We need a radio-controlled tracked firefighting robot with a water cannon, for brigades that now send two people with a hose into garages, workshops and plant rooms that may come down on them. It runs off the fire engine's hose, so no tank or pump. The hose is the usual reel hose, 25 mm bore, 38 mm outside, 1 inch (G1) couplings. It should carry at least 18 m of its own and let it out when the trailing length snags. It has to go through doors: 750 mm wide at most wherever the cannon points, 1.4 m long without a flexible aerial, 1.55 m high with everything up. Keep it under 230 kg, because a crew has to drag it out if it dies.

It must pass 200 L/min at 7 bar at the nozzle, from solid jet to fog, with the water parts rated for 10 bar and the structure for 280 N of jet reaction. Aim at least 80 degrees to each side, and from 10 down to 80 up. It tows 400 N of hose drag, also up a 30 degree slope, and sprays on slopes up to 15. On the level I want 0.8 m/s or better and an hour's work per charge, half of it moving, from the stations' 24 V chargers. IP65. The operator must see through smoke, it must stay wetted near heat even with the jet off, and losing radio must stop everything.

We'll build about 20 a year, and I want each under £35,000 in parts and labour. We have a normal fabrication and machine shop: saws, lasers, brakes, tube bending, welding, routers, lathes and mills. Outside firms do castings, forgings, mouldings, extrusions, spinning, gears, heat treatment, coatings and circuit boards.

## Design

**What tips it and what pulls it**

Two forces shape this machine: 280 N of recoil, high up, and 400 N of hose drag, behind. I budget 180 kg (1,766 N) and use that figure for tipping, where less weight is the harder case. I put the centre of mass 0.35 m up and 0.52 m ahead of the rear idlers, both estimates.

Height is therefore expensive. A reel with its axis across the robot would stand 650 mm high on the deck. With the cannon above it, the tilt axis would lie near 1,430 mm and a raised nozzle near 1,680, over the 1,550 limit. Laid flat, with an upright axis, the same reel stands only 279 mm above its foot plate, and the tilt axis comes to 1,055 mm. Sideways recoil then gives 280 × 1.055 = 295 N m. On the level the weight resists with 1,766 × 0.298 = 526 N m about the outer tyres' inner edges, and on a 15 degree cross slope with about 348. The taller layout would need 399 and go over.

I could put the cannon on the nose, but its water leaves the reel at the centre and would need a pipe over the top cheek. So it stands on the reel's axis, carried by an arch of 80 × 50 × 3 box. Union, valve and riser rise in one line. Two posts share 280 × 0.685 = 192 N m at their feet. Across its 50 mm side, each post sees about 8 MPa.

Facing uphill, recoil and hose drag at the top of the hose slot give 280 × 1.055 + 400 × 0.64 = 551 N m. The weight holds about 730 at 15 degrees but only 490 at 30. An inclinometer therefore keeps the valve shut above 15 degrees.

**Tracks and their drives**

A drive at the rear ground wheel would be simple, but that wheel's centre is 104 mm up and a 110 mm gearbox there would hang 31 mm below the hull floor. I raise the sprocket at the front to 291 mm, which makes the track a triangle. Each motor lies fore and aft behind a right-angle gearbox; in line with the sprocket, the motor and brake would not fit in half of a 412 mm hull.

Climbing 30 degrees at 203 kg, with the hose run out behind, takes 996 + 400 and about 200 of track friction, 1,596 N in all, or 70 N m a track at the belt's 88 mm radius. A 1 kW motor with 30:1 is rated at 75 N m there, and 100 rpm gives 0.92 m/s. Peak torque is 180 N m, a belt pull of 2,045 N. That puts about 4,070 N on the rear idler, so its spring is held captive at 4,310 N and yields only to a knock.

At 20 mm of travel the spring reaches about 6,700 N. The idler's 20 mm axle then bends at 6,700 × 50 / 785 = 427 MPa, so the axles are 42CrMo4. The sprocket's outer 6206 bearing carries 5.9 kN at peak torque, about half its static rating. A full knock puts some 19 kN on it for a moment, well over that rating. This stays open: a larger bearing or a wider spacing of the two has to bring the load under the rating before release. The bearing is also a check at service.

The same housing, shaft and bearings stand upright in the deck for the reel. One set of drawings covers three places.

**Hose and water**

The drum is 470 mm in diameter and 230 between the cheeks. Six turns in each of two layers hold 2π × 6 × (0.254 + 0.292) = 20.6 m. A worm gearmotor gives 60 N m, or 205 N on the outer layer. Its clutch slips at 120 N m, so it still holds 411 N there. The reel's encoder paces it to the tracks and halts them a turn before the hose ends. The hose leaves between two upright rollers and over a sill roller.

Inside the open drum the water passes a strainer, a jumper hose, a rotary union and a ball valve that shuts without power. The jumper keeps reel loads off the union. Two sprinklers on the front guard branch off ahead of the valve, so they run with the jet off.

**Aiming the jet**

Pan and tilt share one swivel: a cast housing, a hollow 316 spindle with a 32 mm bore, two 61809 bearings and a 50:1 worm. The worm's lead angle is 4 degrees, so it locks and needs no brake. The jet runs 118 mm beside the pan axis, which takes 280 × 0.118 = 33 N m of the drive's 50. It passes through the tilt axis, so tilt's 40 N m has only weight and friction to move.

At 10 bar the water pushes a joint apart with 1.59 kN, and recoil puts 1.7 kN across the upper pan bearing. Together that is a static equivalent of 1.8 kN on a bearing good for about 6. The thrust alone is high for so thin a bearing, over the usual limit of a quarter of that rating, 1.5 kN. It goes on the test list, but a bearing made for such thrust has to be chosen first.

The nozzle has a central baffle with a 1.5 mm slit round it. A sleeve slides 22 mm between jet and fog. There is no flush position; the strainer's 0.8 mm mesh must stop what would lodge there. The camera housing pans with the jet but doesn't tilt. It holds a thermal camera, a colour camera and a lamp.

**What twenty a year allows**

Tooling for mouldings or die castings can't pay back. The sheet work of hull, guards and reel is laser-cut 5052, folded or rolled where needed and welded. Shafts and hubs are turned. Only the swivel housing, gooseneck and outlet elbow are sand cast, in A356, the last two because curved waterways can't be bored from solid. The motor covers are spun.

The price also settles the batteries: two sealed lead units of 12 V 55 Ah. Lithium would save weight, and may have to if the changes below need more than the limit leaves. They hold 1,320 Wh, of which I count on 60%. Half an hour's towing on the level, at an estimated 600 N with track friction and 70% efficiency, takes 600 × 0.92 × 0.5 / 0.7 = 394 Wh. With some 100 W for the rest, an hour needs about 500 Wh.

Gearmotors, tracks, worm wheels, controllers, valve, union and radios are bought. Two stop circuits pass through the receiver's relays and the stop button, and through no processor. When they open, the brakes fall in, the cannon's motors lose power and the valve shuts.

**Putting it together, and getting back in**

The hull is welded first. Beams with their pressed axles go on, then electronics and batteries, track drives, tensioners, wheels and tracks. The lid carries the reel drive and closes the hull. Reel and pipework follow, then the arch is lowered over the valve, and pedestal, swivels, nozzle and camera go on top.

Cables part at a 35-pole socket inside the rear post, run through the arch, and those of the cannon part again at three sockets behind it. A hatch in the sloping nose reaches plugs and brake releases. Changing a battery means hoisting the whole deck; I accept that because they charge in place.

**Against the brief**

- Width: met. It is 680 mm over the tracks, and the camera housing with its vent plug sweeps 342 from the centre line.
- Length: met, 1,280 mm over the tow eyes, which stand out 56 mm at each end.
- Height: met. The nozzle reaches 1,308 mm when raised, the aerial 1,400.
- Mass: budget 180 kg; with all fasteners I expect about 203, and near 228 with the full hose wound on, which is close to the limit. The changes below have only the last 2 kg to share, and what they need beyond that must come off elsewhere. To be weighed.
- Hose: met, about 20 m, as the coupling takes some of the first layer. Letting out on a snag: to be tested.
- Flow, and the range from solid jet to fog: to be tested. The slit's narrowest ring is about 128 mm², which at 37.4 m/s passes 288 L/min before losses. These may take 30%, which leaves 288 × 0.7 = 202. A slit of 1.04 mm would have about 90 mm² and pass some 200 L/min before losses, so it would fall short. Recoil at 10 bar stays at 2 × 1.0 × 128 = 256 N.
- 10 bar: to be tested on every robot. At 200 L/min, 20 m of hose loses about 3 bar, so 7 at the nozzle takes over 10 at the pump once the pipework's losses are added, and a shut valve lets all of that reach the robot. A higher rating or a pressure limiter has to be worked out.
- Jet reaction: met in the arch and pan drive; the cross-slope margin, 348 against 307 N m with the jet 15 degrees down, needs a tilt test. The hose must trail behind, as a full sideways pull on top would tip it even on the level, with 551 N m against 526. That is a miss. The tracks must move out, side beams and all, into the 70 mm of free width, and a second pair of upright rollers behind the slot needs a load switch that halts the tracks and shuts the valve before the hose pulls that hard; the first pair also feels the hose's turn onto the drum, up to 400 × sin 32° = 212 N in a straight tow. Distance, trip load and added weight have to be worked out.
- Aim: met, 90 degrees each way and from 15 down to 90 up.
- Speed: met, 0.92 m/s.
- 30 degree tow: not shown in torque. With the hose run out it takes 70 of the rated 75 N m, on guessed friction, and with the full hose still wound on about 76, just over the rating but far under the peak. A slower gearing, for which 0.92 m/s leaves a little room, or the time the motors can stand above their rating has to be worked out. At 180 kg it needs a grip of 1,283 / 1,529 = 0.84, which wet ground won't give, and on the outer layer the reel's clutch holds only 3% more than the 400 N. To be tested. In the wet the grip is a miss, and even 230 kg would need 0.78: must it tow the full 400 N there too? The buyer has to say.
- Spraying to 15 degrees: met uphill by estimate, to be tested across the slope, and locked out beyond.
- An hour's work, IP65, and how well two sprinklers wet it near heat: to be tested.
- 24 V charging, sight through smoke, stop on lost radio: met by the layout. Tow eyes at both ends and brake releases let a crew drag it out. Eyes on the nose alone wouldn't do, as a crew that follows the hose comes to the rear. Freeing the brakes from there is a miss: the releases lie behind the hatch and its twelve screws, on the nose. The rear needs a sealed handle with pull cables to both levers, which latches in their place so that it can also set the brakes again. Its force, its travel and the cables' way past the batteries have to be worked out.
- £35,000: not costed. Sheet work, shared shaft and swivel units and lead batteries serve it.

**What can still tip it or strand it**

The model that follows lacks the wider tracks and the load switch against tipping, the handle that frees the brakes from the rear, stronger bearings for sprockets and swivels, and a higher rating or a limiter for the water's pressure. All of them hold up its release.

design.py (build123d, millimetres) builds the pieces and their assembly, and ends with product, the parts list, where each made piece names the folder of its shop programs. Part 1 of 4:

FILE: design.py
"""Tracked firefighting robot with an upright hose reel and a pan-and-tilt water monitor.

x points to the right, y forward and z up; the origin lies on the floor under the rear face of the hull.
"""
import functools
import math

from build123d import *


# Threads
PITCH = {3: 0.5, 4: 0.7, 5: 0.8, 6: 1, 8: 1.25, 10: 1.5, 12: 1.75}
CORE = {3: 2.5, 4: 3.3, 5: 4.2, 6: 5, 8: 6.8, 10: 8.5, 12: 10.2}
CLEAR = {3: 3.4, 4: 4.5, 5: 5.5, 6: 6.6, 8: 9, 10: 11, 12: 13.5}
G1, G1_PITCH, G1_LENGTH = 33.25, 2.309, 16  # ISO 228 G1 on all pipework
FINE = 1.5  # pitch of glands, panel fittings and the nozzle
PANEL_THREAD = 22
HARNESS_D, SWITCH_CABLE_D = 6.5, 3
LEAD_IN, LEAD_IN_ANGLE = 1, 30  # where an O-ring enters a bore

# Hull
HULL_W, HULL_T, HULL_CORNER, HULL_BEND = 420, 4, 20, 6
FLOOR_Z, HULL_TOP = 80, 360
HULL_L, FLOOR_END, GLACIS_ANGLE = 1168, 975, 40
KNEE_Z = FLOOR_Z + (HULL_L - FLOOR_END) * math.tan(math.radians(GLACIS_ANGLE))
REAR_RETURN = 45
INSIDE_W = HULL_W - 2 * HULL_T
FRAME_T, RIM_W, RIB_Y, LOBE_R = 10, 22, 358, 14  # deck frame under the lid
GASKET_T, SEAL_GAP, LID_T = 2.5, 1.6, 3  # soft closed-cell EPDM foam; a washer at each screw keeps the gap: 36% squeeze there, 26% between the screws
WASHERS, WASHER_GRIP = {6: (6.4, 12), 8: (8.4, 16)}, 0.4  # ISO 7089; the gasket's holes are tight, so that they stay in it
LID_Z = HULL_TOP + SEAL_GAP
DECK = LID_Z + LID_T
LID_SCREWS = [(x, 60 + 150 * k) for x in (-195, 195) for k in range(8)] + [(x, HULL_L - 15) for x in (-120, 0, 120)]
BOLT_X = 165
REAR_BOLTS = [(x, 19) for x in (-160, -60, 60, 160)]
FRONT_BOLTS = [(x, y) for y in (790, 985) for x in (-BOLT_X, BOLT_X)]
BED_BOLTS = [(x, y) for y in (RIB_Y, 542) for x in (-BOLT_X, BOLT_X)]
DECK_BOLTS = REAR_BOLTS + FRONT_BOLTS + BED_BOLTS
STOP_AT = (88, 55)
SOCKET_AT, DECK_SOCKET_AT, DECK_SOCKET_THREAD = (0, 1090), (0, 55), 32  # for the charger, and inside the rear post for all cables of the arch
DECK_SOCKET_DEPTH, DECK_PLUG_H = 26, 60
VENTS, VENT_THREAD = [(-88, 55), (45, 1090)], 10  # level the hull's pressure
ISOLATOR_AT, ISOLATOR_D, ISOLATOR_DEPTH = (490, 320), 46, 44  # (y, z) in the right side
TOW_EYE_X, TOW_EYE_Z, TOW_EYE_T, TOW_EYE_FOOT, TOW_EYE_REACH, TOW_EYE_HOLE = 150, 300, 12, 90, 30, 26  # on the nose and the rear
REAR_FOOT_SCREWS, FRONT_FOOT_SCREWS = [[(-x, y), (x, y)] for x, y in ((45, 55), (100, 985))]  # keep the arch on the lid when both are lifted off
FOOT_SCREWS = REAR_FOOT_SCREWS + FRONT_FOOT_SCREWS
HATCH, HATCH_RIM, HATCH_CORNER, HATCH_FRAME_T = (300, 160), 24, 20, 10  # in the glacis
HATCH_SCREWS = [(x * (HATCH[0] + HATCH_RIM) / 4, y * (HATCH[1] + HATCH_RIM) / 2) for x in range(-2, 3) for y in (-1, 0, 1) if y or abs(x) == 2]

# Batteries and electronics
RAIL = (400, 25, 10)
RAIL_TOP = FLOOR_Z + HULL_T + RAIL[2]
BATTERY, BATTERY_Y = (138, 229, 210), 215
BATTERY_X = BATTERY[0] / 2  # side by side, touching
STRAP_YS, STRAP_W, STRAP_T, STRAP_FOOT_X = (BATTERY_Y - 60, BATTERY_Y + 60), 30, 2, 162
TRAY_T, TRAY_LIP, MOUNT_X = 3, 35, 120
RAIL_SCREWS = [(side * x, 0) for side in (-1, 1) for x in (MOUNT_X, STRAP_FOOT_X)]
STRAP_SCREWS = [(x, y) for y in STRAP_YS for x in (-STRAP_FOOT_X, STRAP_FOOT_X)]
BATTERY_Z = RAIL_TOP + TRAY_T
GAS_NIPPLE, GAS_TUBE_D = (-30, 15, 8), 6  # on a battery's lid: across, along and up
GAS_VENTS = [(BATTERY_Y + side * 55, BATTERY_Z + BATTERY[2] + GAS_NIPPLE[2]) for side in (-1, 1)]  # (y, z) in the right side
CASE, CASE_T, CASE_Y, MOUNT_SPAN, MOUNT_H = (290, 530, 45), 2, 665, 470, 15
MOUNT_YS = (CASE_Y - MOUNT_SPAN / 2, CASE_Y + MOUNT_SPAN / 2)
CASE_Z = RAIL_TOP + MOUNT_H
CASE_FLOOR = CASE_Z + CASE_T
BOARD, BOARD_AT, STANDOFF_H = (120, 170, 1.6), (-72, -5), 12
BOARD_HOLES = [(x, y) for x in (-55, 55) for y in (-80, 0, 80)]
STANDOFFS = [(BOARD_AT[0] + x, BOARD_AT[1] + y) for x, y in BOARD_HOLES]
CLINCH_HOLE, STANDOFF_HOLE, PLUG_H = {4: 5.4, 6: 8.7}, 4.2, 10
PLUGS = {  # where each cable meets the board
    "pan": (-51, -58), "tilt": (-51, -22), "camera": (-51, 22), "video": (-51, 45), "valve": (-51, 64), "radio": (-12, -78),
    "supply": (49, -64), "coil": (49, -42), "stop": (49, -20), "bus": (49, 20), "right brake": (49, 42), "left brake": (49, 64),
}
UNITS = {  # width, length and height of each bought unit, and its places in the case
    "Track controller": ((95, 130, 42), [(-55, 175), (55, 175)]),
    "Reel controller": ((75, 70, 35), [(75, 40)]),
    "Converter": ((74, 50, 32), [(75, -62)]),
    "Video transmitter": ((50, 70, 24), [(-100, -160)]),
    "Receiver": ((50, 70, 24), [(-38, -160)]),
    "Contactor": ((55, 60, 62), [(100, -165)]),
    "Fuse holder": ((50, 70, 32), [(35, -160)]),
    "Inclinometer": ((36, 50, 22), [(13, 0)]),
}
UNIT_EAR = 7

# Running gear; wheel centres are (y, z)
TRACK_X, TRACK_W, BELT_T, CLEAT_H = 280, 120, 12, 10
LINKS, LUG_W, LUG_H = 53, 30, 18
WHEEL_R, ROAD_R, TYRE_T = 82, 52, 6
REAR_IDLER, FRONT_IDLER = [(y, CLEAT_H + BELT_T + WHEEL_R) for y in (85, 897)]
SPROCKET = (1095, 291)
ROAD_WHEELS = [(260 + 165 * k, CLEAT_H + BELT_T + ROAD_R) for k in range(4)]
BEAM_T = 10
BEAM_FACE = HULL_W / 2 + BEAM_T
BEAM_WINDOW = [(700, 130), (790, 130), (865, 165), (865, 280), (700, 244)]
BEAM_SCREWS = [(130, 102), (340, 102), (510, 102), (675, 102), (830, 115), (680, 250), (900, 260), (1010, 205)]
# Along a wheel's axis, outward from the side beam
WHEEL_IN, WHEEL_OUT, DISC_W, DISH = 15, 105, 27, 16
WHEEL_HOLES, WHEEL_HOLE_D, SPROCKET_HOLE_D, WHEEL_HOLE_R, WAIST_D = 6, 24, 20, 47, 66
SPROCKET_TEETH, SPROCKET_T, SPROCKET_PILOT, SPROCKET_BOSS, SPROCKET_THREAD = 11, 12, 60, 122, 18
SPROCKET_Z = (WHEEL_IN + WHEEL_OUT - SPROCKET_T) / 2
WHEEL_BEARING, BEARING_ZS = (20, 42, 12), (38, 70)  # 6004
WHEEL_SEAL = (26, 36, 6)  # runs on the axle's spacer
NUT_Z = BEARING_ZS[1] + WHEEL_BEARING[2]
AXLE_END, AXLE_HEAD, AXLE_WASHER_T = 103, 28, 5
AXLE_PRESS, RING_PRESS, SEAT_PRESS = 0.04, 0.02, 0.01  # of an axle in its plate, an outer ring in aluminium, and an inner ring on its shaft (k5)
# Along the idler's slide, forward from its axle
SLIDE_T, SLIDE_W, SLIDE_BEND, SLIDE_TRAVEL = 10, 104, 20, 20
SLIDE_HEEL, SLIDE_WIDEST, SLIDE_WAIST, EAR_W = 32, (25, 90), 130, 80  # widest beside the rear slot, where the idler bends it most
GUIDES, GUIDE_D, GUIDE_H, GUIDE_COLLAR_D = (60, 170), 24, 13.5, 36
GUIDE_SEAT, GUIDE_SCREW_Z = 2, 12.5  # a bush stands this deep in the side beam, which takes its shear; the top of its screw
SLIDE_PLAY = 0.6  # under the bushes' collars; the slide's plate may come 0.45 over its thickness
SLIDE_EAR, EAR_H, ROD_Z, ROD_L, ROD_END = 255, 72, 42, 330, 550
SPRING_D, SPRING_WIRE, SPRING_FITTED, SPRING_FREE, SPRING_COILS = 58, 11, 200, 236, 12  # held captive at 4310 N; a track's peak pull puts 4070 on the idler
SEAT_T, BRACKET_T, BRACKET_W, BRACKET_AT, BRACKET_SCREWS = 5, 10, 64, 507, (55, 80)

# Shaft housing of both sprockets and the reel, outward from its mounting face
SHAFT_BEARING, SHAFT_BEARING_ZS = (30, 62, 16), (-58, -20)  # 6206
SHAFT_SEAL = (38, 52, 7)
HOUSING_D, HOUSING_L, HOUSING_FLANGE_D, HOUSING_FLANGE_T, HOUSING_BOLT_R = 104, 62, 136, 8, 60
GEARBOX_PILOT, GEARBOX_BOLT_R, GEARBOX_BORE, GEARBOX_W, GEARBOX_SIDE = 70, 42.5, 25, 92, 110
GEARBOX_WHEEL = (70, 24)
GEARBOX_MID = -HOUSING_L - GEARBOX_W / 2
HUB_END, END_WASHER_T = 67, 5
KEY_W, KEY_H, KEY_DEPTH = 8, 7, 4  # DIN 6885
HUB_KEYWAY, END_THREAD, NUT_RING_W, NUT_RING_T = 18.3, 22, 117, 12
HUB_KEY, GEARBOX_KEY = (40, 40), (GEARBOX_MID, 50)  # middle and length
INPUT_END, MOTOR_END, BRAKE_END, ENCODER_END = 115, 265, 305, 330  # behind the sprocket's axis
TRACK_RATIO = 30

# Reel and its frame
REEL_Y, REEL_TURN, REEL_TURNS = 450, 214, 12  # two layers hold 20 m
PLATE_W, PLATE_T, SEAM_R = 376, 5, 330
BASE = DECK + PLATE_T
FOOT_REAR, FOOT_FRONT = 3, 1012
CHEEK_D, DRUM_D, DRUM_T, DRUM_H = 650, 470, 2, 230
CHEEK_Z, BOTTOM_CHEEK_T, TOP_CHEEK_T = 40, 5, 4
DRUM_Z = CHEEK_Z + BOTTOM_CHEEK_T
HUB_D, HUB_FLANGE_T, HUB_BOLT_R, HUB_BOLTS = 60, 14, 56, 6
DRUM_SLOT, DRUM_SLOT_START, DRUM_SLOT_ANGLE = 52, -30, 26
PIPE_THREAD, CLAMP_THREAD, ROLLER_THREAD = G1_LENGTH + 2, 14, 15
PIPE_D, PIPE_WALL, PIPE_Z, PIPE_BEND, PIPE_TAIL = 33.7, 3.2, 103, 55, 52
PIPE_START, PIPE_Y, PIPE_REACH = 45, -110, 260  # the coupling lies along the drum, within radius 285; a turn of hose over it stays inside the cheeks
STRAINER_L, JUMPER_D, JUMPER_BEND, ELBOW_ANGLE = 90, 34, 90, 141  # inside the drum
DRIVE_POST_H, DRIVE_POST_THREAD = 90, 18  # two of them stand loosely beside the jumper's ferrule and turn the union's rotor
ELBOW_ARM, UNION_H, VALVE_H, BALL_Z, BALL_D, VALVE_BORE = 34, 67, 73, 30, 44, 25
UNION_Z = BASE + PIPE_Z + ELBOW_ARM
VALVE_Z = UNION_Z + UNION_H
SADDLE_XS, SADDLE_W, SADDLE_T, SADDLE_SCREW_Y, CAP_H, CLAMP_GAP = (100, 165), 68, 15, 25, 24, 1
VALVE_DRIVE, LOCK_NUT_H = (64, 76, 80), 6  # the valve's actuator: height, width, length
FORK_T, FORK_PLAY, FORK_L, FORK_H, FORK_Z = 3, 1, 75, 58, BASE + 303
HOSE_D, COUPLING_L = 38, 44
BOX, BOX_WALL, BOX_CORNER = (80, 50), 3, 4
REAR_POST_Y, FRONT_POST_Y, ARCH_Z = 45, 825, BASE + 325
ARCH_TOP = ARCH_Z + BOX[0] / 2
GUARD_W, GUARD_H, GUARD_T, GUARD_TOP = 370, 302, 3, 65
REAR_GUARD_Y, FRONT_GUARD_Y = REAR_POST_Y + BOX[0] / 2, FRONT_POST_Y + BOX[0] / 2 + GUARD_TOP
HOSE_SLOT_X, HOSE_SLOT_Z, HOSE_SLOT = -127, BASE + 160, (76, 220)
GUSSET, GUSSET_X = (75, 70), 176
ROLLER_D, ROLLER_WALL, ROLLER_SPAN, ROLLER_PIN_D, ROLLER_GAP = 25, 1.5, 65, 10, 210
ROLLER_BAR, ROLLER_SCREW_SPAN, ROLLER_SCREW_Z, ROLLER_PIN_Y, ROLLER_PIN_DEPTH = (96, 30, 20), 36, 14, 13.5, 12
SILL_GAP, SILL_T, SILL_BRACKET_ZS, SILL_Y, SILL_Z = 78, 3, (30, 74), 18, 61  # the roller that the hose lies on, behind the guard and over the foot
BUSH_RIM, ROLLER_PLAY = 3, 0.5
ROLLER_L, SILL_L = [gap - 2 * (BUSH_RIM + ROLLER_PLAY) for gap in (ROLLER_GAP, SILL_GAP)]
SPRINKLER_X, SPRINKLER_Z = 90, BASE + 230
ROOF, ROOF_T, ROOF_Y = (130, 510, 18), 3, 545
ROOF_TOP = ARCH_TOP + ROOF[2]
ROOF_SOCKET_YS, ROOF_PLUG, RISER_HOLE = (320, 347, 374), (28, 24), 36  # for camera, tilt and pan; how far out and up the cable leaves its plug
VALVE_CABLE_Y, SPRINKLER_TUBE_Y, TUBE_HOLE, TUBE_X, SPRINKLER_TUBE_D = 385, 525, 20, 4, 6

# Swivel of pan and tilt, along its axis from the inlet face
WATERWAY, SPIGOT_D, SPIGOT_L = 32, 45, 12
NOSE_D, NOSE_Z = 42, 100.5  # the spindle's nose is thinner, so that its O-ring passes the set screws' holes untouched
CARRIER_D, CARRIER_T, CAVITY_D, CAVITY_TOP = 112, 10, 82, 63
SWIVEL_BEARING, SWIVEL_BEARING_ZS = (45, 58, 7), (26, 66)  # 61809
WATER_SEAL_ZS, DIRT_SEAL_Z, NOSE_SEAL_Z, INLET_SEAL_Z = (9.5, 18.5), 79.5, 107, -6
WEEP_ANGLE, WEEP_DS = 110, (3, 4)  # between the water seals, through carrier and housing
WAVE_SPRING, WAVE_T, WAVES = (52, 57.5, 2), 0.6, 4  # under the lower bearing; bore, outside, fitted height
SHIM, WORM_FLOAT = (22, 32, 0.5), 0.05  # DIN 988, picked to leave the worm this float
GROOVE_W, GROOVE_DEPTH = 3.3, 2  # for O-rings of 2.5 cord
BARREL_D, BARREL_TOP, CROWN_D, DRAFT = 108, 85, 82, 1.5
RELIEF_D, RUNNING_D = 53, SPIGOT_D + 0.1  # behind a bearing, and round the spindle
SWIVEL_SCREW_R, SWIVEL_SCREW_ANGLES, SWIVEL_SCREW_Z = 47, (30, 150, 210, 330), 70
MODULE, TEETH, WORM_PITCH_D, WORM_FACE, GEAR_W, BACKLASH = 1.5, 50, 21, 28, 16, 0.15
LEAD_ANGLE = math.degrees(math.asin(MODULE / WORM_PITCH_D))
WORM_LEAD = math.pi * MODULE / math.cos(math.radians(LEAD_ANGLE))
GEAR_PITCH_D = TEETH * WORM_LEAD / math.pi
WORM_Y, WORM_Z, GEAR_D = 48.1, 52, 79.7
WORM_BEARING, WORM_SHOULDER, WORM_RELIEF = (15, 32, 9), 50, 2  # 6002
WORM_SEAT_D = WORM_BEARING[0] + SEAT_PRESS
TUBE_D, TUBE_END, TUBE_SCREW_R = 60, 66, 23
THREAD_DEPTH = {4: 9, 5: 12}  # of blind threads in the monitor
TUBE_THREAD, COVER_THREAD, LIMIT_THREAD = 11, 7.5, 7
COUNTERBORE = {4: (8, 6), 5: (15, BARREL_TOP - SWIVEL_SCREW_Z), 8: (14, 10)}  # diameter and depth
TANG, SLOT_DEPTH, WORM_SHANK, WORM_STUB, WORM_FLATS, WORM_SEAL_Z = 5, 6.5, 17, 86, (8, 10), -67
GEAR_KEY = (6, 6, 14, 3.5)  # width, height, length, depth in the spindle
GEAR_BORE, GEAR_KEYWAY = SPIGOT_D + 0.1, SPIGOT_D / 2 + 2.8
WORM_CAP_T, SENSOR_PLATE_T = 4, 4
ADAPTER_D, ADAPTER_T, ADAPTER_LIP, ADAPTER_SEAL_Z, MOTOR_SCREW_R, COVER_SCREW_Z = 84, 17, 3, 13.5, 31, 7.5
COVER_T, COVER_L, COVER_CORNER, COVER_GLAND_R, COVER_GLAND_HOLE = 2, 117, 6, 26, 12.2
COVER_LEAD_IN, COVER_LEAD_IN_ANGLE = 0.7, 20  # ISO 3601-2; the cover squeezes its O-ring by 0.5
NECK_D, NECK_Z, SOCKET_DEPTH, LOCK_Z = 70, 87, 25, 96
LOCK_ANGLES, LOCK_SCREW, DIMPLE_D, DIMPLE_DEPTH = (0, 120, 240), (6, 16), 6.5, 2.5
SENSORS, SENSOR_TIP, SENSOR_LEAD = ((-8, 93), (8, 105)), 41, 5  # a switch trips when its bolt comes within so many degrees

# Monitor
PEDESTAL_D, PEDESTAL_H, PEDESTAL_BOLT_R = 106, 32, 40
PAN_Z, PAN_CLOCK = ROOF_TOP + PEDESTAL_H, 120
GOOSE_D, GOOSE_BORE, GOOSE_RISE, GOOSE_BENDS, GOOSE_ANGLE = 56, 38, 45, (40, 41.4), 60
TILT_X, TILT_Z, TILT_CLOCK, TILT = 34, PAN_Z + 270, 20, 20
GOOSE_H = TILT_Z - PAN_Z - NECK_Z
GOOSE_FLANGE_D, GOOSE_FLANGE_T = 110, 16
PAN_RANGE, TILT_RANGE = (-90, 90), (-15 - TILT, 90 - TILT)
PAN_LIMITS, TILT_LIMITS = [  # where the limit bolts stand round each neck, so that each trips its switch at one end of the range
    [round(180 - math.degrees(math.atan(y / SENSOR_TIP)) + clock - end - math.copysign(SENSOR_LEAD, end)) % 360 for (y, _), end in zip(SENSORS, ends)]
    for clock, ends in ((PAN_CLOCK, PAN_RANGE), (TILT - TILT_CLOCK, [-end for end in TILT_RANGE]))]
TILT_LOCK_TURN = 95
OUTLET_X, OUTLET_L, OUTLET_WALL = 65, 118, 7  # from the neck's face to the nozzle's axis, and along that axis
OUTLET_ROWS = [(-42, 0), (-30, 29), (0, 41), (35, 42), (80, 36), (OUTLET_L, 32)]  # along the jet, radius
NOZZLE_THREAD, NOZZLE_PILOT, NOZZLE_BORE, NOZZLE_PILOT_L, NOZZLE_THREAD_END = 36, 38, 28, 8, 24
OUTLET_THREAD, FLANGE_SOCKET = NOZZLE_THREAD_END + 2, SPIGOT_L + 1
NOZZLE_BARREL, NOZZLE_L, NOZZLE_SEAL_Z, PILOT_SEAL_Z, WEB_T = 44, 105, 80, -4, 12
FOG_ANGLE, BAFFLE_LIFT = 60, 1.73  # half the fog's cone, and how far the baffle stands off its seat
NOZZLE_COLLAR, NOZZLE_FLATS, BAFFLE_D, BAFFLE_TOP, BAFFLE_SLOT = (64, 10), 60, 36, NOZZLE_L + 6, (3, 2.5)
WINDOW_R, WINDOW_W, WINDOW_ANGLE = 10, 7.6, 52  # three water ways through the web
SLEEVE_D, SLEEVE_Z, SLEEVE_L, SLEEVE_STROKE, YOKE_T, YOKE_SCREW_R = 70, 45, 90, 22, 5, 29
ACTUATOR_Y, ACTUATOR_SCREW_X = 60, 20
ARM, ARM_X, ARM_Y, ARM_Z = (276, 20, 40), 54, -10, TILT_Z + 55  # left end, front face, middle height
ARM_BOLT_XS, CAMERA_SCREW_SPAN = (68, 98), 130
CAMERA, CAMERA_WALL, CAMERA_CORNER, CAMERA_X = (180, 100, 178), 4, 10, 240
CAMERA_CAP_T, CAMERA_PLUG, CAP_PLAY, SLED = 4, 6, 1.5, (156, 140, 10)
CAP_GASKET_T, CAP_GAP, TIE_AT, TIE_D, TIE_THREAD = 3, 2, (77, 28), 10, 12  # four ties hold the caps this far off the shell's ends
SCREW_SEAL, SCREW_SEAL_DEPTH = (8, 2), 1.5  # O-rings round the camera's two screws
WINDOWS, WINDOW_D = ((0, 38), (-38, -38), (38, -38)), 40  # thermal camera, colour camera and lamp
BEZEL_HOLE = WINDOW_D + 6
CAMERA_GLAND_Y, CAMERA_GLAND_Z = 15, (-55, 0)
ANTENNA_Y, ANTENNA_L, ANTENNA_LEAN, ANTENNA_BOSS = 25, 720, 30, (34, 16)

UP = (Align.CENTER, Align.CENTER, Align.MIN)
DOWN = (Align.CENTER, Align.CENTER, Align.MAX)
FLIP = Rot(180, 0, 0)


# ---------------------------------------------------------------- sketches and features

def polar(radius, angle, about=(0, 0)):
    return about[0] + radius * math.cos(math.radians(angle)), about[1] + radius * math.sin(math.radians(angle))


def circle_of(radius, count, start=0):
    return [polar(radius, start + k * 360 / count) for k in range(count)]


def heading(a, b):
    return math.degrees(math.atan2(b[1] - a[1], b[0] - a[0]))


def facing(origin, way):
    return Plane(origin=origin, z_dir=way).location


def radial(radius, angle, z):
    """A place on a cylinder about Z that looks outward."""
    return Rot(0, 0, angle) * Pos(radius, 0, z) * Rot(0, 90, 0)


def half_section(start, outside, inside=(), edge=0.5):
    """Half the section of a round piece from z = start. Each step is (diameter, up to z) or, for a cone, (from diameter, to diameter, up to z).
    Square outer edges get a chamfer; the flanks of grooves stay sharp."""
    def side(steps, way):
        points, sharp, z = [], [], start
        for k, step in enumerate(steps):
            points += [(step[0] / 2, z), (step[-2] / 2, z := step[-1])]
            if 0 < k < len(steps) - 1:
                rims = [(steps[k - 1][-2] / 2, points[-2][1]), (steps[k + 1][0] / 2, z)]
                level = min(way * r for r, _ in rims)
                if level > way * step[0] / 2:
                    sharp += [rim for rim in rims if way * rim[0] < level + 2 * edge]
        return [p for p, q in zip(points, [None] + points) if p != q], sharp

    outer, sharp = side(outside, 1)
    inner, more = side(inside, -1) if inside else ([(0, start), (0, outside[-1][-1])], [])
    corners, outline = [Vector(r, z) for r, z in outer + inner[::-1]], []
    for before, at, after in zip(corners[-1:] + corners, corners, corners[1:] + corners[:1]):
        a, b = at - before, after - at
        square = a.normalized().cross(b.normalized()).Z > 0.9999 and min(a.length, b.length) >= 2 * edge
        if edge and square and at.X and (at.X, at.Y) not in sharp + more:
            outline += [at - a.normalized() * edge, at + b.normalized() * edge]
        else:
            outline.append(at)
    return Plane.XZ * Face(Wire.make_polygon(outline))


def groove(d, at, up_to, depth=GROOVE_DEPTH, width=GROOVE_W):
    """Steps of a diameter d with an O-ring groove round z = at; a negative depth widens a bore."""
    return [(d, at - width / 2), (round(d - 2 * depth), at + width / 2), (d, up_to)]


def lead_in_length(rise=LEAD_IN, angle=LEAD_IN_ANGLE):
    return round(rise / math.tan(math.radians(angle)), 2)


def lead_in(d, rise=LEAD_IN, angle=LEAD_IN_ANGLE):
    """A cone at the mouth of a bore."""
    Cone(d / 2, d / 2 + rise, lead_in_length(rise, angle), align=DOWN, mode=Mode.SUBTRACT)


def bent(points, t, r):
    """Section of folded sheet: one face runs through the points, the metal lies to their left, r is the inner radius."""
    points = [Vector(*p) for p in points]
    lefts = [Vector(0, 0, 1).cross((b - a).normalized()) for a, b in zip(points, points[1:])]
    pairs = list(zip(lefts[:1] + lefts, lefts + lefts[-1:]))
    others = [p + (a + b) * (t / (1 + a.dot(b))) for p, (a, b) in zip(points, pairs)]
    face = Face(Wire.make_polygon(points + others[::-1]))
    for p, q, (a, b) in list(zip(points, others, pairs))[1:-1]:
        for corner, radius in zip((p, q), (r + t, r) if a.cross(b).Z > 0 else (r, r + t)):
            face = face.fillet_2d(radius, [face.vertices().sort_by_distance(corner)[0]])
    return face


def pan(width, length, t, heights):
    """A sheet on z = 0 with flanges bent up to heights at +x, +y, -x and -y (0: none). The corners close to 0.3 and are welded."""
    sizes, r = [width / 2, length / 2] * 2, t if t < 3 else t + 1
    flats = [size - (r + t) * bool(height) for size, height in zip(sizes, heights)]
    with BuildPart() as part:
        with Locations((-flats[2], -flats[3])):
            Box(flats[0] + flats[2], flats[1] + flats[3], t, align=Align.MIN)
        for k, height in enumerate(heights):
            if height:
                left, right = (k + 1) % 4, (k - 1) % 4
                bend = Plane.XZ.offset(flats[right]) * bent([(flats[k] - 1, 0), (sizes[k], 0), (sizes[k], height)], t, r)
                reach = [flats[n] + (r - 0.3) * bool(heights[n]) for n in (right, left)]
                leg = Pos(sizes[k] - t, -reach[0], r + t) * Solid.make_box(t, sum(reach), height - r - t)
                add(Rot(0, 0, 90 * k) * Solid.extrude(bend, (0, flats[left] + flats[right], 0)))
                add(Rot(0, 0, 90 * k) * leg)
    return part.part


def drilled(d, depth):
    """A blind hole with the point of its drill."""
    point = d / 2 / math.tan(math.radians(59))
    drill = Plane.XZ * Face(Wire.make_polygon([(0, 0), (0, -depth - point), (d / 2, -depth), (d / 2, 0)]))
    add(Solid.revolve(drill, 360, Axis.Z), mode=Mode.SUBTRACT)


def tapped(d, depth):
    """A blind thread, drilled two pitches deeper."""
    Cylinder(d / 2, depth, align=DOWN, mode=Mode.SUBTRACT)
    drilled(CORE[d], depth + 2 * PITCH[d])


def countersunk(d, head):
    Hole(d / 2)
    Cone(0, head / 2, head / 2, align=DOWN, mode=Mode.SUBTRACT)


def holes(d, places):
    """Round holes in the sketch that is open."""
    with Locations(*places):
        Circle(d / 2, mode=Mode.SUBTRACT)


def keyway(shaft_d, middle, length, width=KEY_W, depth=KEY_DEPTH):
    """A round-ended keyway on the +x side of a shaft along Z."""
    slot = Plane.YZ.offset(shaft_d / 2 - depth) * Pos(0, middle) * key_outline(length, width)
    extrude(slot, 2 * depth, dir=(1, 0, 0), mode=Mode.SUBTRACT)


def key_outline(length, width):
    with BuildSketch(mode=Mode.PRIVATE) as outline:
        SlotOverall(length, width, rotation=90)
    return outline.sketch.face()


def hub_keyway(reach, width=KEY_W):
    """A broached keyway on the +x side of a bore along Z."""
    Box(reach, width, 400, align=(Align.MIN, Align.CENTER, Align.CENTER), mode=Mode.SUBTRACT)


def spanner_flats(across, z, length):
    """Two spanner flats on a piece along Z."""
    with Locations(*[(side * (across / 2 + 5), 0, z) for side in (-1, 1)]):
        Box(10, 2 * across, length, align=UP, mode=Mode.SUBTRACT)


def counterbored(d):
    CounterBoreHole(CLEAR[d] / 2, COUNTERBORE[d][0] / 2, COUNTERBORE[d][1])


def hexagon(flats, z0, z1):
    with BuildPart(mode=Mode.PRIVATE) as part:
        with BuildSketch(Plane.XY.offset(z0)):
            RegularPolygon(flats / 2, 6, major_radius=False)
        extrude(amount=z1 - z0)
    return part.part


def round_piece(*section, **edge):
    """A plain turned piece, revolved from its half section."""
    with BuildPart(mode=Mode.PRIVATE) as part:
        revolve(half_section(*section, **edge), Axis.Z)
    return part.part


def ring(bore, outside, z0, z1):
    return round_piece(z0, [(outside, z1)], [(bore, z1)], edge=0)


# ---------------------------------------------------------------- hull

HOUSING_SCREWS = circle_of(HOUSING_BOLT_R, 4, 45)


def housing_screws(x, y):
    return [(x + dx, y + dy) for dx, dy in HOUSING_SCREWS]


def make_hull_side():
    with BuildPart() as part:
        with BuildSketch() as side:
            Polygon((REAR_RETURN, FLOOR_Z), (FLOOR_END, FLOOR_Z), (HULL_L, KNEE_Z), (HULL_L, HULL_TOP), (REAR_RETURN, HULL_TOP), align=None)
            fillet([v for v in side.vertices() if v.X > REAR_RETURN + 1 and v.Y < HULL_TOP - 1], HULL_BEND + HULL_T)
            holes(HOUSING_D + 0.6, [SPROCKET])
            holes(CLEAR[8], BEAM_SCREWS + housing_screws(*SPROCKET))
        extrude(amount=HULL_T)
    return part.part


def make_right_hull_side():
    with BuildPart() as part:
        add(make_hull_side())
        with Locations(ISOLATOR_AT):
            Hole((PANEL_THREAD + 0.5) / 2)
        with Locations(*GAS_VENTS):
            Hole(COVER_GLAND_HOLE / 2)
    return part.part


def make_tow_eye():
    """Takes a shackle, to tow, lift or lash the robot"""
    with BuildPart() as part:
        with BuildSketch():
            with BuildLine():
                Line((0, -TOW_EYE_FOOT / 2), (0, TOW_EYE_FOOT / 2))
                CenterArc((TOW_EYE_REACH, 0), TOW_EYE_HOLE, 0, 360)
            make_hull()
            holes(TOW_EYE_HOLE, [(TOW_EYE_REACH, 0)])
        extrude(amount=TOW_EYE_T)
    return part.part


def make_hull_rear():
    x = HULL_W / 2
    with BuildPart() as part:
        extrude(bent([(-x, REAR_RETURN), (-x, 0), (x, 0), (x, REAR_RETURN)], HULL_T, HULL_CORNER - HULL_T), HULL_TOP - FLOOR_Z, dir=(0, 0, 1))
    return part.part


GLACIS = Plane(origin=(0, (FLOOR_END + HULL_L) / 2, (FLOOR_Z + KNEE_Z) / 2), x_dir=(1, 0, 0), z_dir=(0, *polar(1, GLACIS_ANGLE - 90))).location  # looks out of the hull


def make_hull_belly():
    """Floor, glacis and nose in one sheet"""
    section = bent([(HULL_T, FLOOR_Z), (FLOOR_END, FLOOR_Z), (HULL_L, KNEE_Z), (HULL_L, HULL_TOP)], HULL_T, HULL_BEND)
    with BuildPart() as part:
        extrude(Plane.YZ.offset(-INSIDE_W / 2) * section, INSIDE_W, dir=(1, 0, 0))
        fillet(part.edges().filter_by(Axis.Z).group_by(Axis.Y)[0], HULL_CORNER - HULL_T)
        with BuildSketch(Plane(GLACIS)):
            RectangleRounded(*HATCH, HATCH_CORNER)
            with Locations(*HATCH_SCREWS):
                Circle(CLEAR[6] / 2)
        extrude(amount=-HULL_T, mode=Mode.SUBTRACT)
    return part.part


def hatch_plate(t, hole, opening):
    """The hatch gives a hand the way to plugs, controllers and the brakes' release levers"""
    with BuildPart() as part:
        with BuildSketch():
            RectangleRounded(*[size + 2 * HATCH_RIM for size in HATCH], HATCH_RIM / 2)
            if opening:
                RectangleRounded(*HATCH, HATCH_CORNER, mode=Mode.SUBTRACT)
            holes(hole, HATCH_SCREWS)
        extrude(amount=t)
    return part.part


def make_hatch_frame():
    return hatch_plate(HATCH_FRAME_T, 6, opening=True)


def make_hatch_gasket():
    return hatch_plate(GASKET_T, WASHERS[6][1] - WASHER_GRIP, opening=True)


def make_hatch_cover():
    return hatch_plate(LID_T, CLEAR[6], opening=False)


def deck_outline(inset):
    with BuildSketch() as deck:
        with Locations((0, HULL_L / 2)):
            Rectangle(HULL_W - 2 * inset, HULL_L - 2 * inset)
        fillet(deck.vertices().group_by(Axis.Y)[0], HULL_CORNER - inset)
    return deck.sketch


def deck_rim(inset):
    """The rim round the hull's opening, with a cross rib and a lobe at each bolt of the reel frame."""
    with BuildSketch() as rim:
        add(deck_outline(inset))
        with Locations((0, HULL_L / 2)):
            RectangleRounded(INSIDE_W - 2 * RIM_W, HULL_L - 2 * (HULL_T + RIM_W), 10, mode=Mode.SUBTRACT)
        with Locations((0, RIB_Y)):
            Rectangle(INSIDE_W - RIM_W, RIM_W)
        with Locations(*[(x + math.copysign(LOBE_R, x), y) for x, y in FRONT_BOLTS + BED_BOLTS]):
            SlotCenterToCenter(2 * LOBE_R, 2 * LOBE_R)
        with Locations(*REAR_BOLTS):
            Circle(LOBE_R)
        add(deck_outline(inset), mode=Mode.INTERSECT)
    return rim.sketch


def make_deck_frame():
    """Takes the threads of the lid and the reel frame"""
    with BuildPart() as part:
        with BuildSketch():
            add(deck_rim(HULL_T))
            holes(6, LID_SCREWS)
            holes(8, DECK_BOLTS)
        extrude(amount=FRAME_T)
    return part.part


def make_deck_gasket():
    with BuildPart() as part:
        with BuildSketch():
            add(deck_rim(0))
            holes(WASHERS[6][1] - WASHER_GRIP, LID_SCREWS)
            holes(WASHERS[8][1] - WASHER_GRIP, DECK_BOLTS)
        extrude(amount=GASKET_T)
    return part.part


def housing_seat(y):
    """The bore and the four screw holes for the reel's shaft housing"""
    holes(HOUSING_D + 0.4, [(0, y)])
    holes(CLEAR[8], housing_screws(0, y))


def make_deck_lid():
    with BuildPart() as part:
        with BuildSketch():
            add(deck_outline(0))
            holes(CLEAR[6], LID_SCREWS)
            holes(CLEAR[8], DECK_BOLTS)
            holes(PANEL_THREAD + 0.5, [STOP_AT, SOCKET_AT])
            holes(DECK_SOCKET_THREAD + 0.5, [DECK_SOCKET_AT])
            holes(COVER_GLAND_HOLE, VENTS)
            holes(CLINCH_HOLE[6], FOOT_SCREWS)
            housing_seat(REEL_Y)
        extrude(amount=LID_T)
    return part.part


def make_floor_rail():
    """Stiffens the floor and takes the threads of all that stands on it"""
    with BuildPart() as part:
        Box(*RAIL, align=UP)
        with Locations(*RAIL_SCREWS):
            Hole(3)
    return part.part


def make_battery_tray():
    """Holds both batteries fore and aft"""
    with BuildPart() as part:
        add(pan(2 * STRAP_FOOT_X + 24, BATTERY[1] + 15, TRAY_T, (0, TRAY_LIP, 0, TRAY_LIP)))
        with Locations(*[(x, y - BATTERY_Y) for x, y in STRAP_SCREWS]):
            Hole(CLEAR[6] / 2)
    return part.part


def make_battery_strap():
    """Holds both batteries down and sideways"""
    x, top, toe = BATTERY[0] + 0.3, BATTERY[2], STRAP_FOOT_X + 12
    section = bent([(-toe, 0), (-x, 0), (-x, top), (x, top), (x, 0), (toe, 0)], STRAP_T, STRAP_T)
    with BuildPart() as part:
        extrude(Plane.XZ.offset(STRAP_W / 2) * section, STRAP_W, dir=(0, 1, 0))
        with Locations((-STRAP_FOOT_X, 0), (STRAP_FOOT_X, 0)):
            Hole(CLEAR[6] / 2)
    return part.part


def unit_screws():
    return [(x, y + way * (size[1] / 2 + UNIT_EAR)) for size, places in UNITS.values() for x, y in places for way in (-1, 1)]


def make_electronics_case():
    """A drained pan on rubber mounts that keeps the electronics clear of the floor"""
    with BuildPart() as part:
        add(pan(CASE[0], CASE[1], CASE_T, [CASE[2]] * 4))
        with GridLocations(2 * MOUNT_X, MOUNT_SPAN, 2, 2):
            Hole(CLEAR[6] / 2)
        with GridLocations(CASE[0] - 24, CASE[1] - 24, 2, 2):
            Hole(4)
        with Locations(*unit_screws()):
            Hole(CLINCH_HOLE[4] / 2)
        with Locations(*STANDOFFS):
            Hole(STANDOFF_HOLE / 2)
    return part.part


def make_control_board():
    """Microcontroller, three motor bridges, the cameras' supply, and the switches of valve, contactor and brakes; lacquered"""
    with BuildPart() as part:
        with BuildSketch():
            Rectangle(BOARD[0], BOARD[1])
            holes(3.2, BOARD_HOLES)
        extrude(amount=BOARD[2])
    return part.part


# ---------------------------------------------------------------- running gear

TOP_RUN = heading(REAR_IDLER, SPROCKET)
SPROCKET_TURN = heading(FRONT_IDLER, SPROCKET) - 90 + 180 / SPROCKET_TEETH  # a tooth stands midway between two lugs
TENSIONER_SCREWS = [polar(s, TOP_RUN, REAR_IDLER) for s in (*GUIDES, *(BRACKET_AT + s for s in BRACKET_SCREWS))]
BEAM_THREADS, GUIDE_SEATS = BEAM_SCREWS + TENSIONER_SCREWS, TENSIONER_SCREWS[:len(GUIDES)]


def rounded_window(corners, radius):
    face = Face(Wire.make_polygon(corners))
    return face.fillet_2d(radius, face.vertices())


def side_beam():
    """The right-hand beam, with its back on z = 0."""
    foot, (y, z) = ROAD_WHEELS[0][1] - 30, SPROCKET
    with BuildPart() as part:
        with BuildSketch() as plate:
            Polygon((45, 72), (ROAD_WHEELS[0][0], foot), (ROAD_WHEELS[3][0], foot), (925, 68), polar(72, -48, SPROCKET), (y, z), polar(72, 105, SPROCKET), (45, 134), align=None)
            fillet(plate.vertices().group_by(Axis.X)[0], 20)
            with Locations(SPROCKET):
                Circle(72)
            add(rounded_window(BEAM_WINDOW, 15), mode=Mode.SUBTRACT)
            holes(HOUSING_D + 0.4, [SPROCKET])
            holes(8, BEAM_THREADS)
            holes(CLEAR[8], housing_screws(*SPROCKET))
        extrude(amount=BEAM_T)
        with Locations(*[Pos(*at) * FLIP for at in (FRONT_IDLER, *ROAD_WHEELS)]):
            countersunk(WHEEL_BEARING[0], AXLE_HEAD)
        with Locations(*[(*at, BEAM_T) for at in GUIDE_SEATS]):
            Hole(GUIDE_D / 2, GUIDE_SEAT)
    return part.part


def make_right_side_beam():
    return side_beam()


def make_left_side_beam():
    with BuildPart() as part:
        add(side_beam())
        mirror(about=Plane.XY, mode=Mode.REPLACE)
    return part.part


def axle(back, front):
    """Pressed into a plate from behind; the locknut, at 35 N m, clamps spacers and inner rings against that plate"""
    d = WHEEL_BEARING[0]
    return round_piece(back, [(AXLE_HEAD, d + AXLE_PRESS, back + 4), (d + AXLE_PRESS, front), (d - 0.02, NUT_Z - 1), (9.5, NUT_Z + 3), (12, AXLE_END - 1.2), (12, 9.6, AXLE_END)])


def make_stub_axle():
    return axle(-BEAM_T, 0)


def make_idler_axle():
    return axle(0, SLIDE_T)


def axle_spacer(foot):
    return round_piece(foot, [(38, foot + 4), (38, WHEEL_SEAL[0], foot + 18), (WHEEL_SEAL[0], BEARING_ZS[0])], [(20.1, BEARING_ZS[0])])


def make_axle_spacer():
    return axle_spacer(0)


def make_idler_spacer():
    return axle_spacer(SLIDE_T)


def make_bearing_spacer():
    return round_piece(BEARING_ZS[0] + WHEEL_BEARING[2], [(26, BEARING_ZS[1])], [(20.1, BEARING_ZS[1])])


def make_axle_washer():
    return round_piece(NUT_Z, [(26, NUT_Z + AXLE_WASHER_T)], [(12.5, NUT_Z + AXLE_WASHER_T)])


def double_wheel(rim_d, waist_d, dish_d, floor_d):
    """Two dished discs with room between them for the track's lugs; both bearings go in from outside, against a shoulder and under a circlip, and a lip seal from inside."""
    outside = [(rim_d, WHEEL_IN + DISC_W), (waist_d, WHEEL_OUT - DISC_W), (rim_d, WHEEL_OUT)]
    bore = WHEEL_BEARING[1] - RING_PRESS
    seat = [(WHEEL_SEAL[1], BEARING_ZS[0]), (bore, NUT_Z), (44.5, NUT_Z + 1.85), (bore, WHEEL_OUT - DISH)]  # DIN 472 groove
    return half_section(WHEEL_IN, outside, [(dish_d, floor_d, WHEEL_IN + DISH), *seat, (floor_d, dish_d, WHEEL_OUT)])


def make_idler_wheel():
    with BuildPart() as part:
        revolve(double_wheel(2 * (WHEEL_R - TYRE_T), WAIST_D, 134, 124), Axis.Z)
        with PolarLocations(WHEEL_HOLE_R, WHEEL_HOLES):
            Hole(WHEEL_HOLE_D / 2)
    return part.part


def make_road_wheel():
    with BuildPart() as part:
        revolve(double_wheel(2 * (ROAD_R - TYRE_T), 60, 74, 60), Axis.Z)
    return part.part


def make_idler_tyre():
    return ring(2 * (WHEEL_R - TYRE_T), 2 * WHEEL_R, 0, DISC_W)


def make_road_tyre():
    return ring(2 * (ROAD_R - TYRE_T), 2 * ROAD_R, 0, DISC_W)


SPROCKET_SCREWS, SPROCKET_HOLES = [circle_of(WHEEL_HOLE_R, WHEEL_HOLES, start) for start in (0, 30)]


def make_sprocket():
    """Its teeth run between the track's lugs; hub and flange clamp it and carry the belt"""
    root, tip, step = WHEEL_R - LUG_H - 1, WHEEL_R - 2, 360 / SPROCKET_TEETH
    with BuildPart() as part:
        with BuildSketch() as disc:
            Polygon(*[polar(r, k * step + angle) for k in range(SPROCKET_TEETH) for r, angle in ((root, -8), (tip, -4.5), (tip, 4.5), (root, 8))], align=None)
            fillet(disc.vertices(), 3)
            Circle(SPROCKET_PILOT / 2 + 0.1, mode=Mode.SUBTRACT)
            holes(CLEAR[8], SPROCKET_SCREWS)
            holes(SPROCKET_HOLE_D, SPROCKET_HOLES)
        extrude(amount=SPROCKET_T)
    return part.part


def make_sprocket_hub():
    top = HUB_END + END_WASHER_T
    outside = [(2 * WHEEL_R, WHEEL_IN + DISC_W), (SPROCKET_BOSS, SPROCKET_Z), (SPROCKET_PILOT - 0.05, top)]
    with BuildPart() as part:
        revolve(half_section(WHEEL_IN, outside, [(SHAFT_BEARING[0], HUB_END), (50, top)]), Axis.Z)
        with Locations(*SPROCKET_HOLES):
            Hole(SPROCKET_HOLE_D / 2)
        with Locations(*[(x, y, SPROCKET_Z) for x, y in SPROCKET_SCREWS]):
            tapped(8, SPROCKET_THREAD)
        hub_keyway(HUB_KEYWAY)
    return part.part


def make_sprocket_flange():
    outside = [(SPROCKET_BOSS, WHEEL_OUT - DISC_W), (2 * WHEEL_R, WHEEL_OUT)]
    with BuildPart() as part:
        revolve(half_section(SPROCKET_Z + SPROCKET_T, outside, [(SPROCKET_PILOT, WHEEL_OUT - DISH), (124, 134, WHEEL_OUT)]), Axis.Z)
        with Locations(*SPROCKET_HOLES):
            Hole(SPROCKET_HOLE_D / 2)
        with Locations(*SPROCKET_SCREWS):
            Hole(CLEAR[8] / 2)
    return part.part


def make_tension_slide():
    """Carries the rear idler; its slots run on two bushes and its ear takes the spring"""
    section = bent([(-SLIDE_HEEL, 0), (SLIDE_EAR, 0), (SLIDE_EAR, EAR_H)], SLIDE_T, SLIDE_BEND)
    flank = [(-SLIDE_HEEL, SLIDE_HEEL), *[(s, SLIDE_W / 2) for s in SLIDE_WIDEST], (SLIDE_WAIST, EAR_W / 2), (SLIDE_EAR, EAR_W / 2)]
    with BuildPart() as part:
        extrude(Plane.XZ.offset(SLIDE_W / 2) * section, SLIDE_W, dir=(0, 1, 0))
        with BuildSketch() as outline:
            Polygon(*[(s, -y) for s, y in flank], *flank[::-1], align=None)
            fillet([v for v in outline.vertices() if v.X < SLIDE_EAR - 1], 20)
        extrude(amount=EAR_H, mode=Mode.INTERSECT)
        with BuildSketch():
            with Locations(*[(s, 0) for s in GUIDES]):
                SlotCenterToCenter(2 * SLIDE_TRAVEL, GUIDE_D + 0.3)
        extrude(amount=SLIDE_T, mode=Mode.SUBTRACT)
        with Locations(FLIP):
            countersunk(WHEEL_BEARING[0], AXLE_HEAD)
        with Locations(facing((SLIDE_EAR, 0, ROD_Z), (1, 0, 0))):
            Hole(CLEAR[12] / 2)
    return part.part


def make_tension_bracket():
    section = bent([(0, EAR_H), (0, 0), (BRACKET_SCREWS[1] + 14, 0)], BRACKET_T, SLIDE_BEND)
    with BuildPart() as part:
        extrude(Plane.XZ.offset(BRACKET_W / 2) * section, BRACKET_W, dir=(0, 1, 0))
        with Locations(*[(s, 0) for s in BRACKET_SCREWS]):
            Hole(CLEAR[8] / 2)
        with Locations(facing((0, 0, ROD_Z), (1, 0, 0))):
            Hole(CLEAR[12] / 2)
    return part.part


def make_guide_bush():
    sink = GUIDE_SCREW_Z - CLEAR[8] / 2
    outside = [(GUIDE_D - 0.1, SLIDE_T + SLIDE_PLAY), (GUIDE_COLLAR_D, GUIDE_H)]
    return round_piece(-GUIDE_SEAT, outside, [(CLEAR[8], sink), (CLEAR[8], CLEAR[8] + 2 * (GUIDE_H - sink), GUIDE_H)])


def make_spring_seat():
    return round_piece(-8, [(SPRING_D - 2 * SPRING_WIRE - 1, 0), (SPRING_D + 2, SEAT_T)], [(12.5, SEAT_T)])


def make_tension_spring():
    return ring(SPRING_D - 2 * SPRING_WIRE, SPRING_D, 0, SPRING_FITTED)


def make_shaft_housing():
    """Two 6206 bearings above a DIN 472 circlip, and a lip seal; the gearbox hangs on its pilot"""
    start, (inner, outer), seat = -HOUSING_L - 3, SHAFT_BEARING_ZS, SHAFT_BEARING[1] - RING_PRESS
    outside = [(GEARBOX_PILOT - 0.05, -HOUSING_L), (HOUSING_D, 0), (HOUSING_FLANGE_D, HOUSING_FLANGE_T)]
    inside = [(seat, inner - 2.15), (65, inner), (seat, outer + SHAFT_BEARING[2]), (48, HOUSING_FLANGE_T - SHAFT_SEAL[2]), (SHAFT_SEAL[1], HOUSING_FLANGE_T)]
    with BuildPart() as part:
        revolve(half_section(start, outside, inside), Axis.Z)
        with Locations((0, 0, HOUSING_FLANGE_T)):
            with Locations(*HOUSING_SCREWS):
                Hole(CLEAR[8] / 2)
            with PolarLocations(GEARBOX_BOLT_R, 4, 45):
                counterbored(8)
    return part.part


def make_drive_shaft():
    """Turns a sprocket or the reel"""
    d, (inner, outer), width = SHAFT_BEARING[0], SHAFT_BEARING_ZS, SHAFT_BEARING[2]
    steps = [(GEARBOX_BORE - 0.02, -HOUSING_L), (d + SEAT_PRESS, inner + width), (SHAFT_SEAL[0], outer), (d + SEAT_PRESS, outer + width + 1), (d - 0.03, HUB_END - 2)]
    with BuildPart() as part:
        revolve(half_section(-HOUSING_L - GEARBOX_W + 4, steps), Axis.Z)
        keyway(d, *HUB_KEY)
        keyway(GEARBOX_BORE, *GEARBOX_KEY)
        with Locations((0, 0, HUB_END - 2)):
            tapped(10, END_THREAD)
    return part.part

def make_seal_sleeve():
    """The lip seal's land, clamped between bearing and hub"""
    return round_piece(SHAFT_BEARING_ZS[1] + SHAFT_BEARING[2], [(SHAFT_SEAL[0], WHEEL_IN)], [(SHAFT_BEARING[0] + 0.04, WHEEL_IN)])


def make_end_washer():
    return round_piece(HUB_END, [(44, HUB_END + END_WASHER_T)], [(CLEAR[10], HUB_END + END_WASHER_T)])


# ---------------------------------------------------------------- reel frame

def foot_plate(y0, y1):
    """Ends in the round seam under the reel."""
    with BuildSketch() as plate:
        with Locations((0, (y0 + y1) / 2)):
            RectangleRounded(PLATE_W, y1 - y0, 8)
        holes(2 * SEAM_R, [(0, REEL_Y)])
        fillet(plate.vertices().sort_by_distance((0, REEL_Y))[:2], 2)
    return plate.sketch


def make_rear_foot():
    with BuildPart() as part:
        with BuildSketch():
            add(foot_plate(FOOT_REAR, REEL_Y - SEAM_R / 2))
            holes(CLEAR[8], REAR_BOLTS)
            holes(CLEAR[6], REAR_FOOT_SCREWS)
            holes(43, [STOP_AT, DECK_SOCKET_AT])
            holes(24, VENTS[:1])
        extrude(amount=PLATE_T)
    return part.part


def make_front_foot():
    with BuildPart() as part:
        with BuildSketch():
            add(foot_plate(REEL_Y + SEAM_R / 2, FOOT_FRONT))
            holes(CLEAR[8], FRONT_BOLTS)
            holes(CLEAR[6], FRONT_FOOT_SCREWS)
            holes(20, [(0, FRONT_POST_Y)])  # drains the arch in the paint shop
        extrude(amount=PLATE_T)
    return part.part


def make_reel_bed():
    """Bonded to the lid with polyurethane sealant, which shuts the way to the housing's bore."""
    with BuildPart() as part:
        with BuildSketch():
            with Locations((0, REEL_Y)):
                Circle(SEAM_R - 1)
                Rectangle(PLATE_W, 2 * SEAM_R, mode=Mode.INTERSECT)
            holes(CLEAR[8], BED_BOLTS)
            housing_seat(REEL_Y)
        extrude(amount=PLATE_T)
    return part.part


def make_nut_ring():
    """Inside the hull; a shaft housing's screws clamp all that lies between its flange and this ring"""
    with BuildPart() as part:
        with BuildSketch():
            RectangleRounded(NUT_RING_W, NUT_RING_W, 16)
            Circle(HOUSING_D / 2 + 0.3, mode=Mode.SUBTRACT)
            holes(8, HOUSING_SCREWS)
        extrude(amount=NUT_RING_T)
    return part.part


def make_rear_guard():
    """Lies on its back: x is the robot's left, y is up from the guard's middle."""
    middle = (-HOSE_SLOT_X, HOSE_SLOT_Z - BASE - GUARD_H / 2)
    with BuildPart() as part:
        add(pan(GUARD_W, GUARD_H, GUARD_T, (75, GUARD_TOP, 75, 0)))
        with Locations((0, ARCH_Z - BASE - GUARD_H / 2)):
            Box(BOX[1] + 0.6, BOX[0], 3 * GUARD_TOP, mode=Mode.SUBTRACT)
        with BuildSketch():
            with Locations(middle):
                RectangleRounded(*HOSE_SLOT, 8)
                with GridLocations(ROLLER_SCREW_SPAN, ROLLER_GAP + 2 * ROLLER_SCREW_Z, 2, 2):
                    Circle(CLEAR[6] / 2)
        extrude(amount=GUARD_T, mode=Mode.SUBTRACT)
    return part.part


def make_front_guard():
    with BuildPart() as part:
        add(pan(GUARD_W, GUARD_H, GUARD_T, (22, GUARD_TOP, 22, 0)))
        with Locations(*[(x, SPRINKLER_Z - BASE - GUARD_H / 2) for x in (-SPRINKLER_X, SPRINKLER_X)]):
            Hole(16.5 / 2)
    return part.part


def make_gusset():
    with BuildPart() as part:
        with BuildSketch():
            Polygon((0, 0), (GUSSET[0], 0), (GUSSET[0], 6), (6, GUSSET[1]), (0, GUSSET[1]), align=None)
        extrude(amount=GUARD_T)
    return part.part


def box_section(length, mitres):
    """Box section along Z; a mitred end leaves the +x wall longest."""
    x = BOX[0] / 2
    start, end = [x * mitre for mitre in mitres]
    with BuildPart() as part:
        with BuildSketch(Plane.XY.offset(-x)):
            RectangleRounded(*BOX, BOX_CORNER)
            RectangleRounded(BOX[0] - 2 * BOX_WALL, BOX[1] - 2 * BOX_WALL, BOX_CORNER - BOX_WALL, mode=Mode.SUBTRACT)
        extrude(amount=length + 2 * x)
        with BuildSketch(Plane.XZ):
            Polygon((-x, start), (x, -start), (x, length + end), (-x, length - end), align=None)
        extrude(amount=BOX[1], both=True, mode=Mode.INTERSECT)
    return part.part


POST_DRAIN, POST_DRAIN_D = facing((0, BOX[1] / 2, 9), (0, 1, 0)), 8


def make_rear_post():
    with BuildPart() as part:
        add(box_section(ARCH_Z - BASE, (0, 1)))
        with Locations(POST_DRAIN):
            Hole(POST_DRAIN_D / 2, 2 * BOX_WALL)
    return part.part


POST_HOLE = facing((BOX[0] / 2, 0, SPRINKLER_Z - BASE), (1, 0, 0))


def make_front_post():
    with BuildPart() as part:
        add(box_section(ARCH_Z - BASE, (0, 1)))
        with Locations(POST_HOLE):
            Hole(TUBE_HOLE / 2, 2 * BOX_WALL)  # for the sprinklers' tubes
    return part.part


def beam_wall(side, y):
    """Looks out of the arch beam's top (1) or underside (-1)."""
    return facing((side * BOX[0] / 2, 0, y - REAR_POST_Y), (side, 0, 0))


BEAM_HOLES = [beam_wall(1, y) for y in (ANTENNA_Y, *ROOF_SOCKET_YS)] + [beam_wall(-1, y) for y in (VALVE_CABLE_Y, SPRINKLER_TUBE_Y)]


def make_arch_beam():
    """Along Z from the middle of the rear post; +x is up."""
    with BuildPart() as part:
        add(box_section(FRONT_POST_Y - REAR_POST_Y, (1, 1)))
        with Locations(beam_wall(1, REEL_Y)):
            Hole(RISER_HOLE / 2)
        with Locations(*BEAM_HOLES):
            Hole(TUBE_HOLE / 2, 2 * BOX_WALL)  # for cables and tubes
    return part.part


def make_torque_fork():
    """Lies on its back. It stands loosely astride the valve's actuator and takes the union's drag"""
    return pan(FORK_L, VALVE_DRIVE[1] + 2 * (FORK_PLAY + FORK_T), FORK_T, (0, FORK_H, 0, FORK_H))


def make_antenna_boss():
    """Gives the antenna's M16 x 1 a full length of thread."""
    return ring(16, ANTENNA_BOSS[0], 0, ANTENNA_BOSS[1])


def make_roof_plate():
    """Lies upside down, with the monitor's axis at the origin."""
    with BuildPart() as part:
        with Locations((0, ROOF_Y - REEL_Y)):
            add(pan(ROOF[0], ROOF[1], ROOF_T, [ROOF[2]] * 4))
        Hole(RISER_HOLE / 2)
        with PolarLocations(PEDESTAL_BOLT_R, 4, 45):
            Hole(CLEAR[8] / 2)
        with Locations(*[(0, y - REEL_Y) for y in ROOF_SOCKET_YS]):
            Hole(16.5 / 2)
    return part.part


def make_roof_pad():
    """Fills the roof plate under the monitor and takes its threads"""
    with BuildPart() as part:
        with BuildSketch():
            with Locations((0, -48)):
                RectangleRounded(96, 200, 10)
            Circle(RISER_HOLE / 2, mode=Mode.SUBTRACT)
            holes(8, circle_of(PEDESTAL_BOLT_R, 4, 45))
            holes(16, [(0, y - REEL_Y) for y in ROOF_SOCKET_YS])
        extrude(amount=ROOF[2] - ROOF_T)
    return part.part


ROLLER_PINS = [Pos(side * ROLLER_SPAN / 2, ROLLER_PIN_Y) for side in (-1, 1)]
ROLLER_SCREWS = [facing((side * ROLLER_SCREW_SPAN / 2, 0, -ROLLER_SCREW_Z), (0, -1, 0)) for side in (-1, 1)]


def make_roller_bar():
    """Its back is at y = 0, and the face toward the rollers at z = 0"""
    with BuildPart() as part:
        Box(*ROLLER_BAR, align=(Align.CENTER, Align.MIN, Align.MAX))
        with Locations(*ROLLER_PINS):
            drilled(ROLLER_PIN_D + 0.1, ROLLER_PIN_DEPTH)
        with Locations(*ROLLER_SCREWS):
            tapped(6, ROLLER_THREAD)
    return part.part


def make_roller_pin():
    length = ROLLER_GAP + 2 * ROLLER_PIN_DEPTH
    with BuildPart() as part:
        Cylinder(ROLLER_PIN_D / 2, length)
    return part.part


def roller_tube(length):
    return ring(ROLLER_D - 2 * ROLLER_WALL, ROLLER_D, -length / 2, length / 2)


def make_guide_roller():
    return roller_tube(ROLLER_L)


def make_sill_roller():
    return roller_tube(SILL_L)


def make_roller_bush():
    return round_piece(0, [(ROLLER_D, BUSH_RIM), (ROLLER_D - 2 * ROLLER_WALL - 0.3, 18)], [(ROLLER_PIN_D + 0.2, 18)])


SILL_ENDS = [facing((0, 0, side * SILL_GAP / 2), (0, 0, side)) for side in (-1, 1)]


def make_sill_pin():
    with BuildPart() as part:
        Cylinder(ROLLER_PIN_D / 2, SILL_GAP)
        with Locations(*SILL_ENDS):
            tapped(5, THREAD_DEPTH[5])
    return part.part
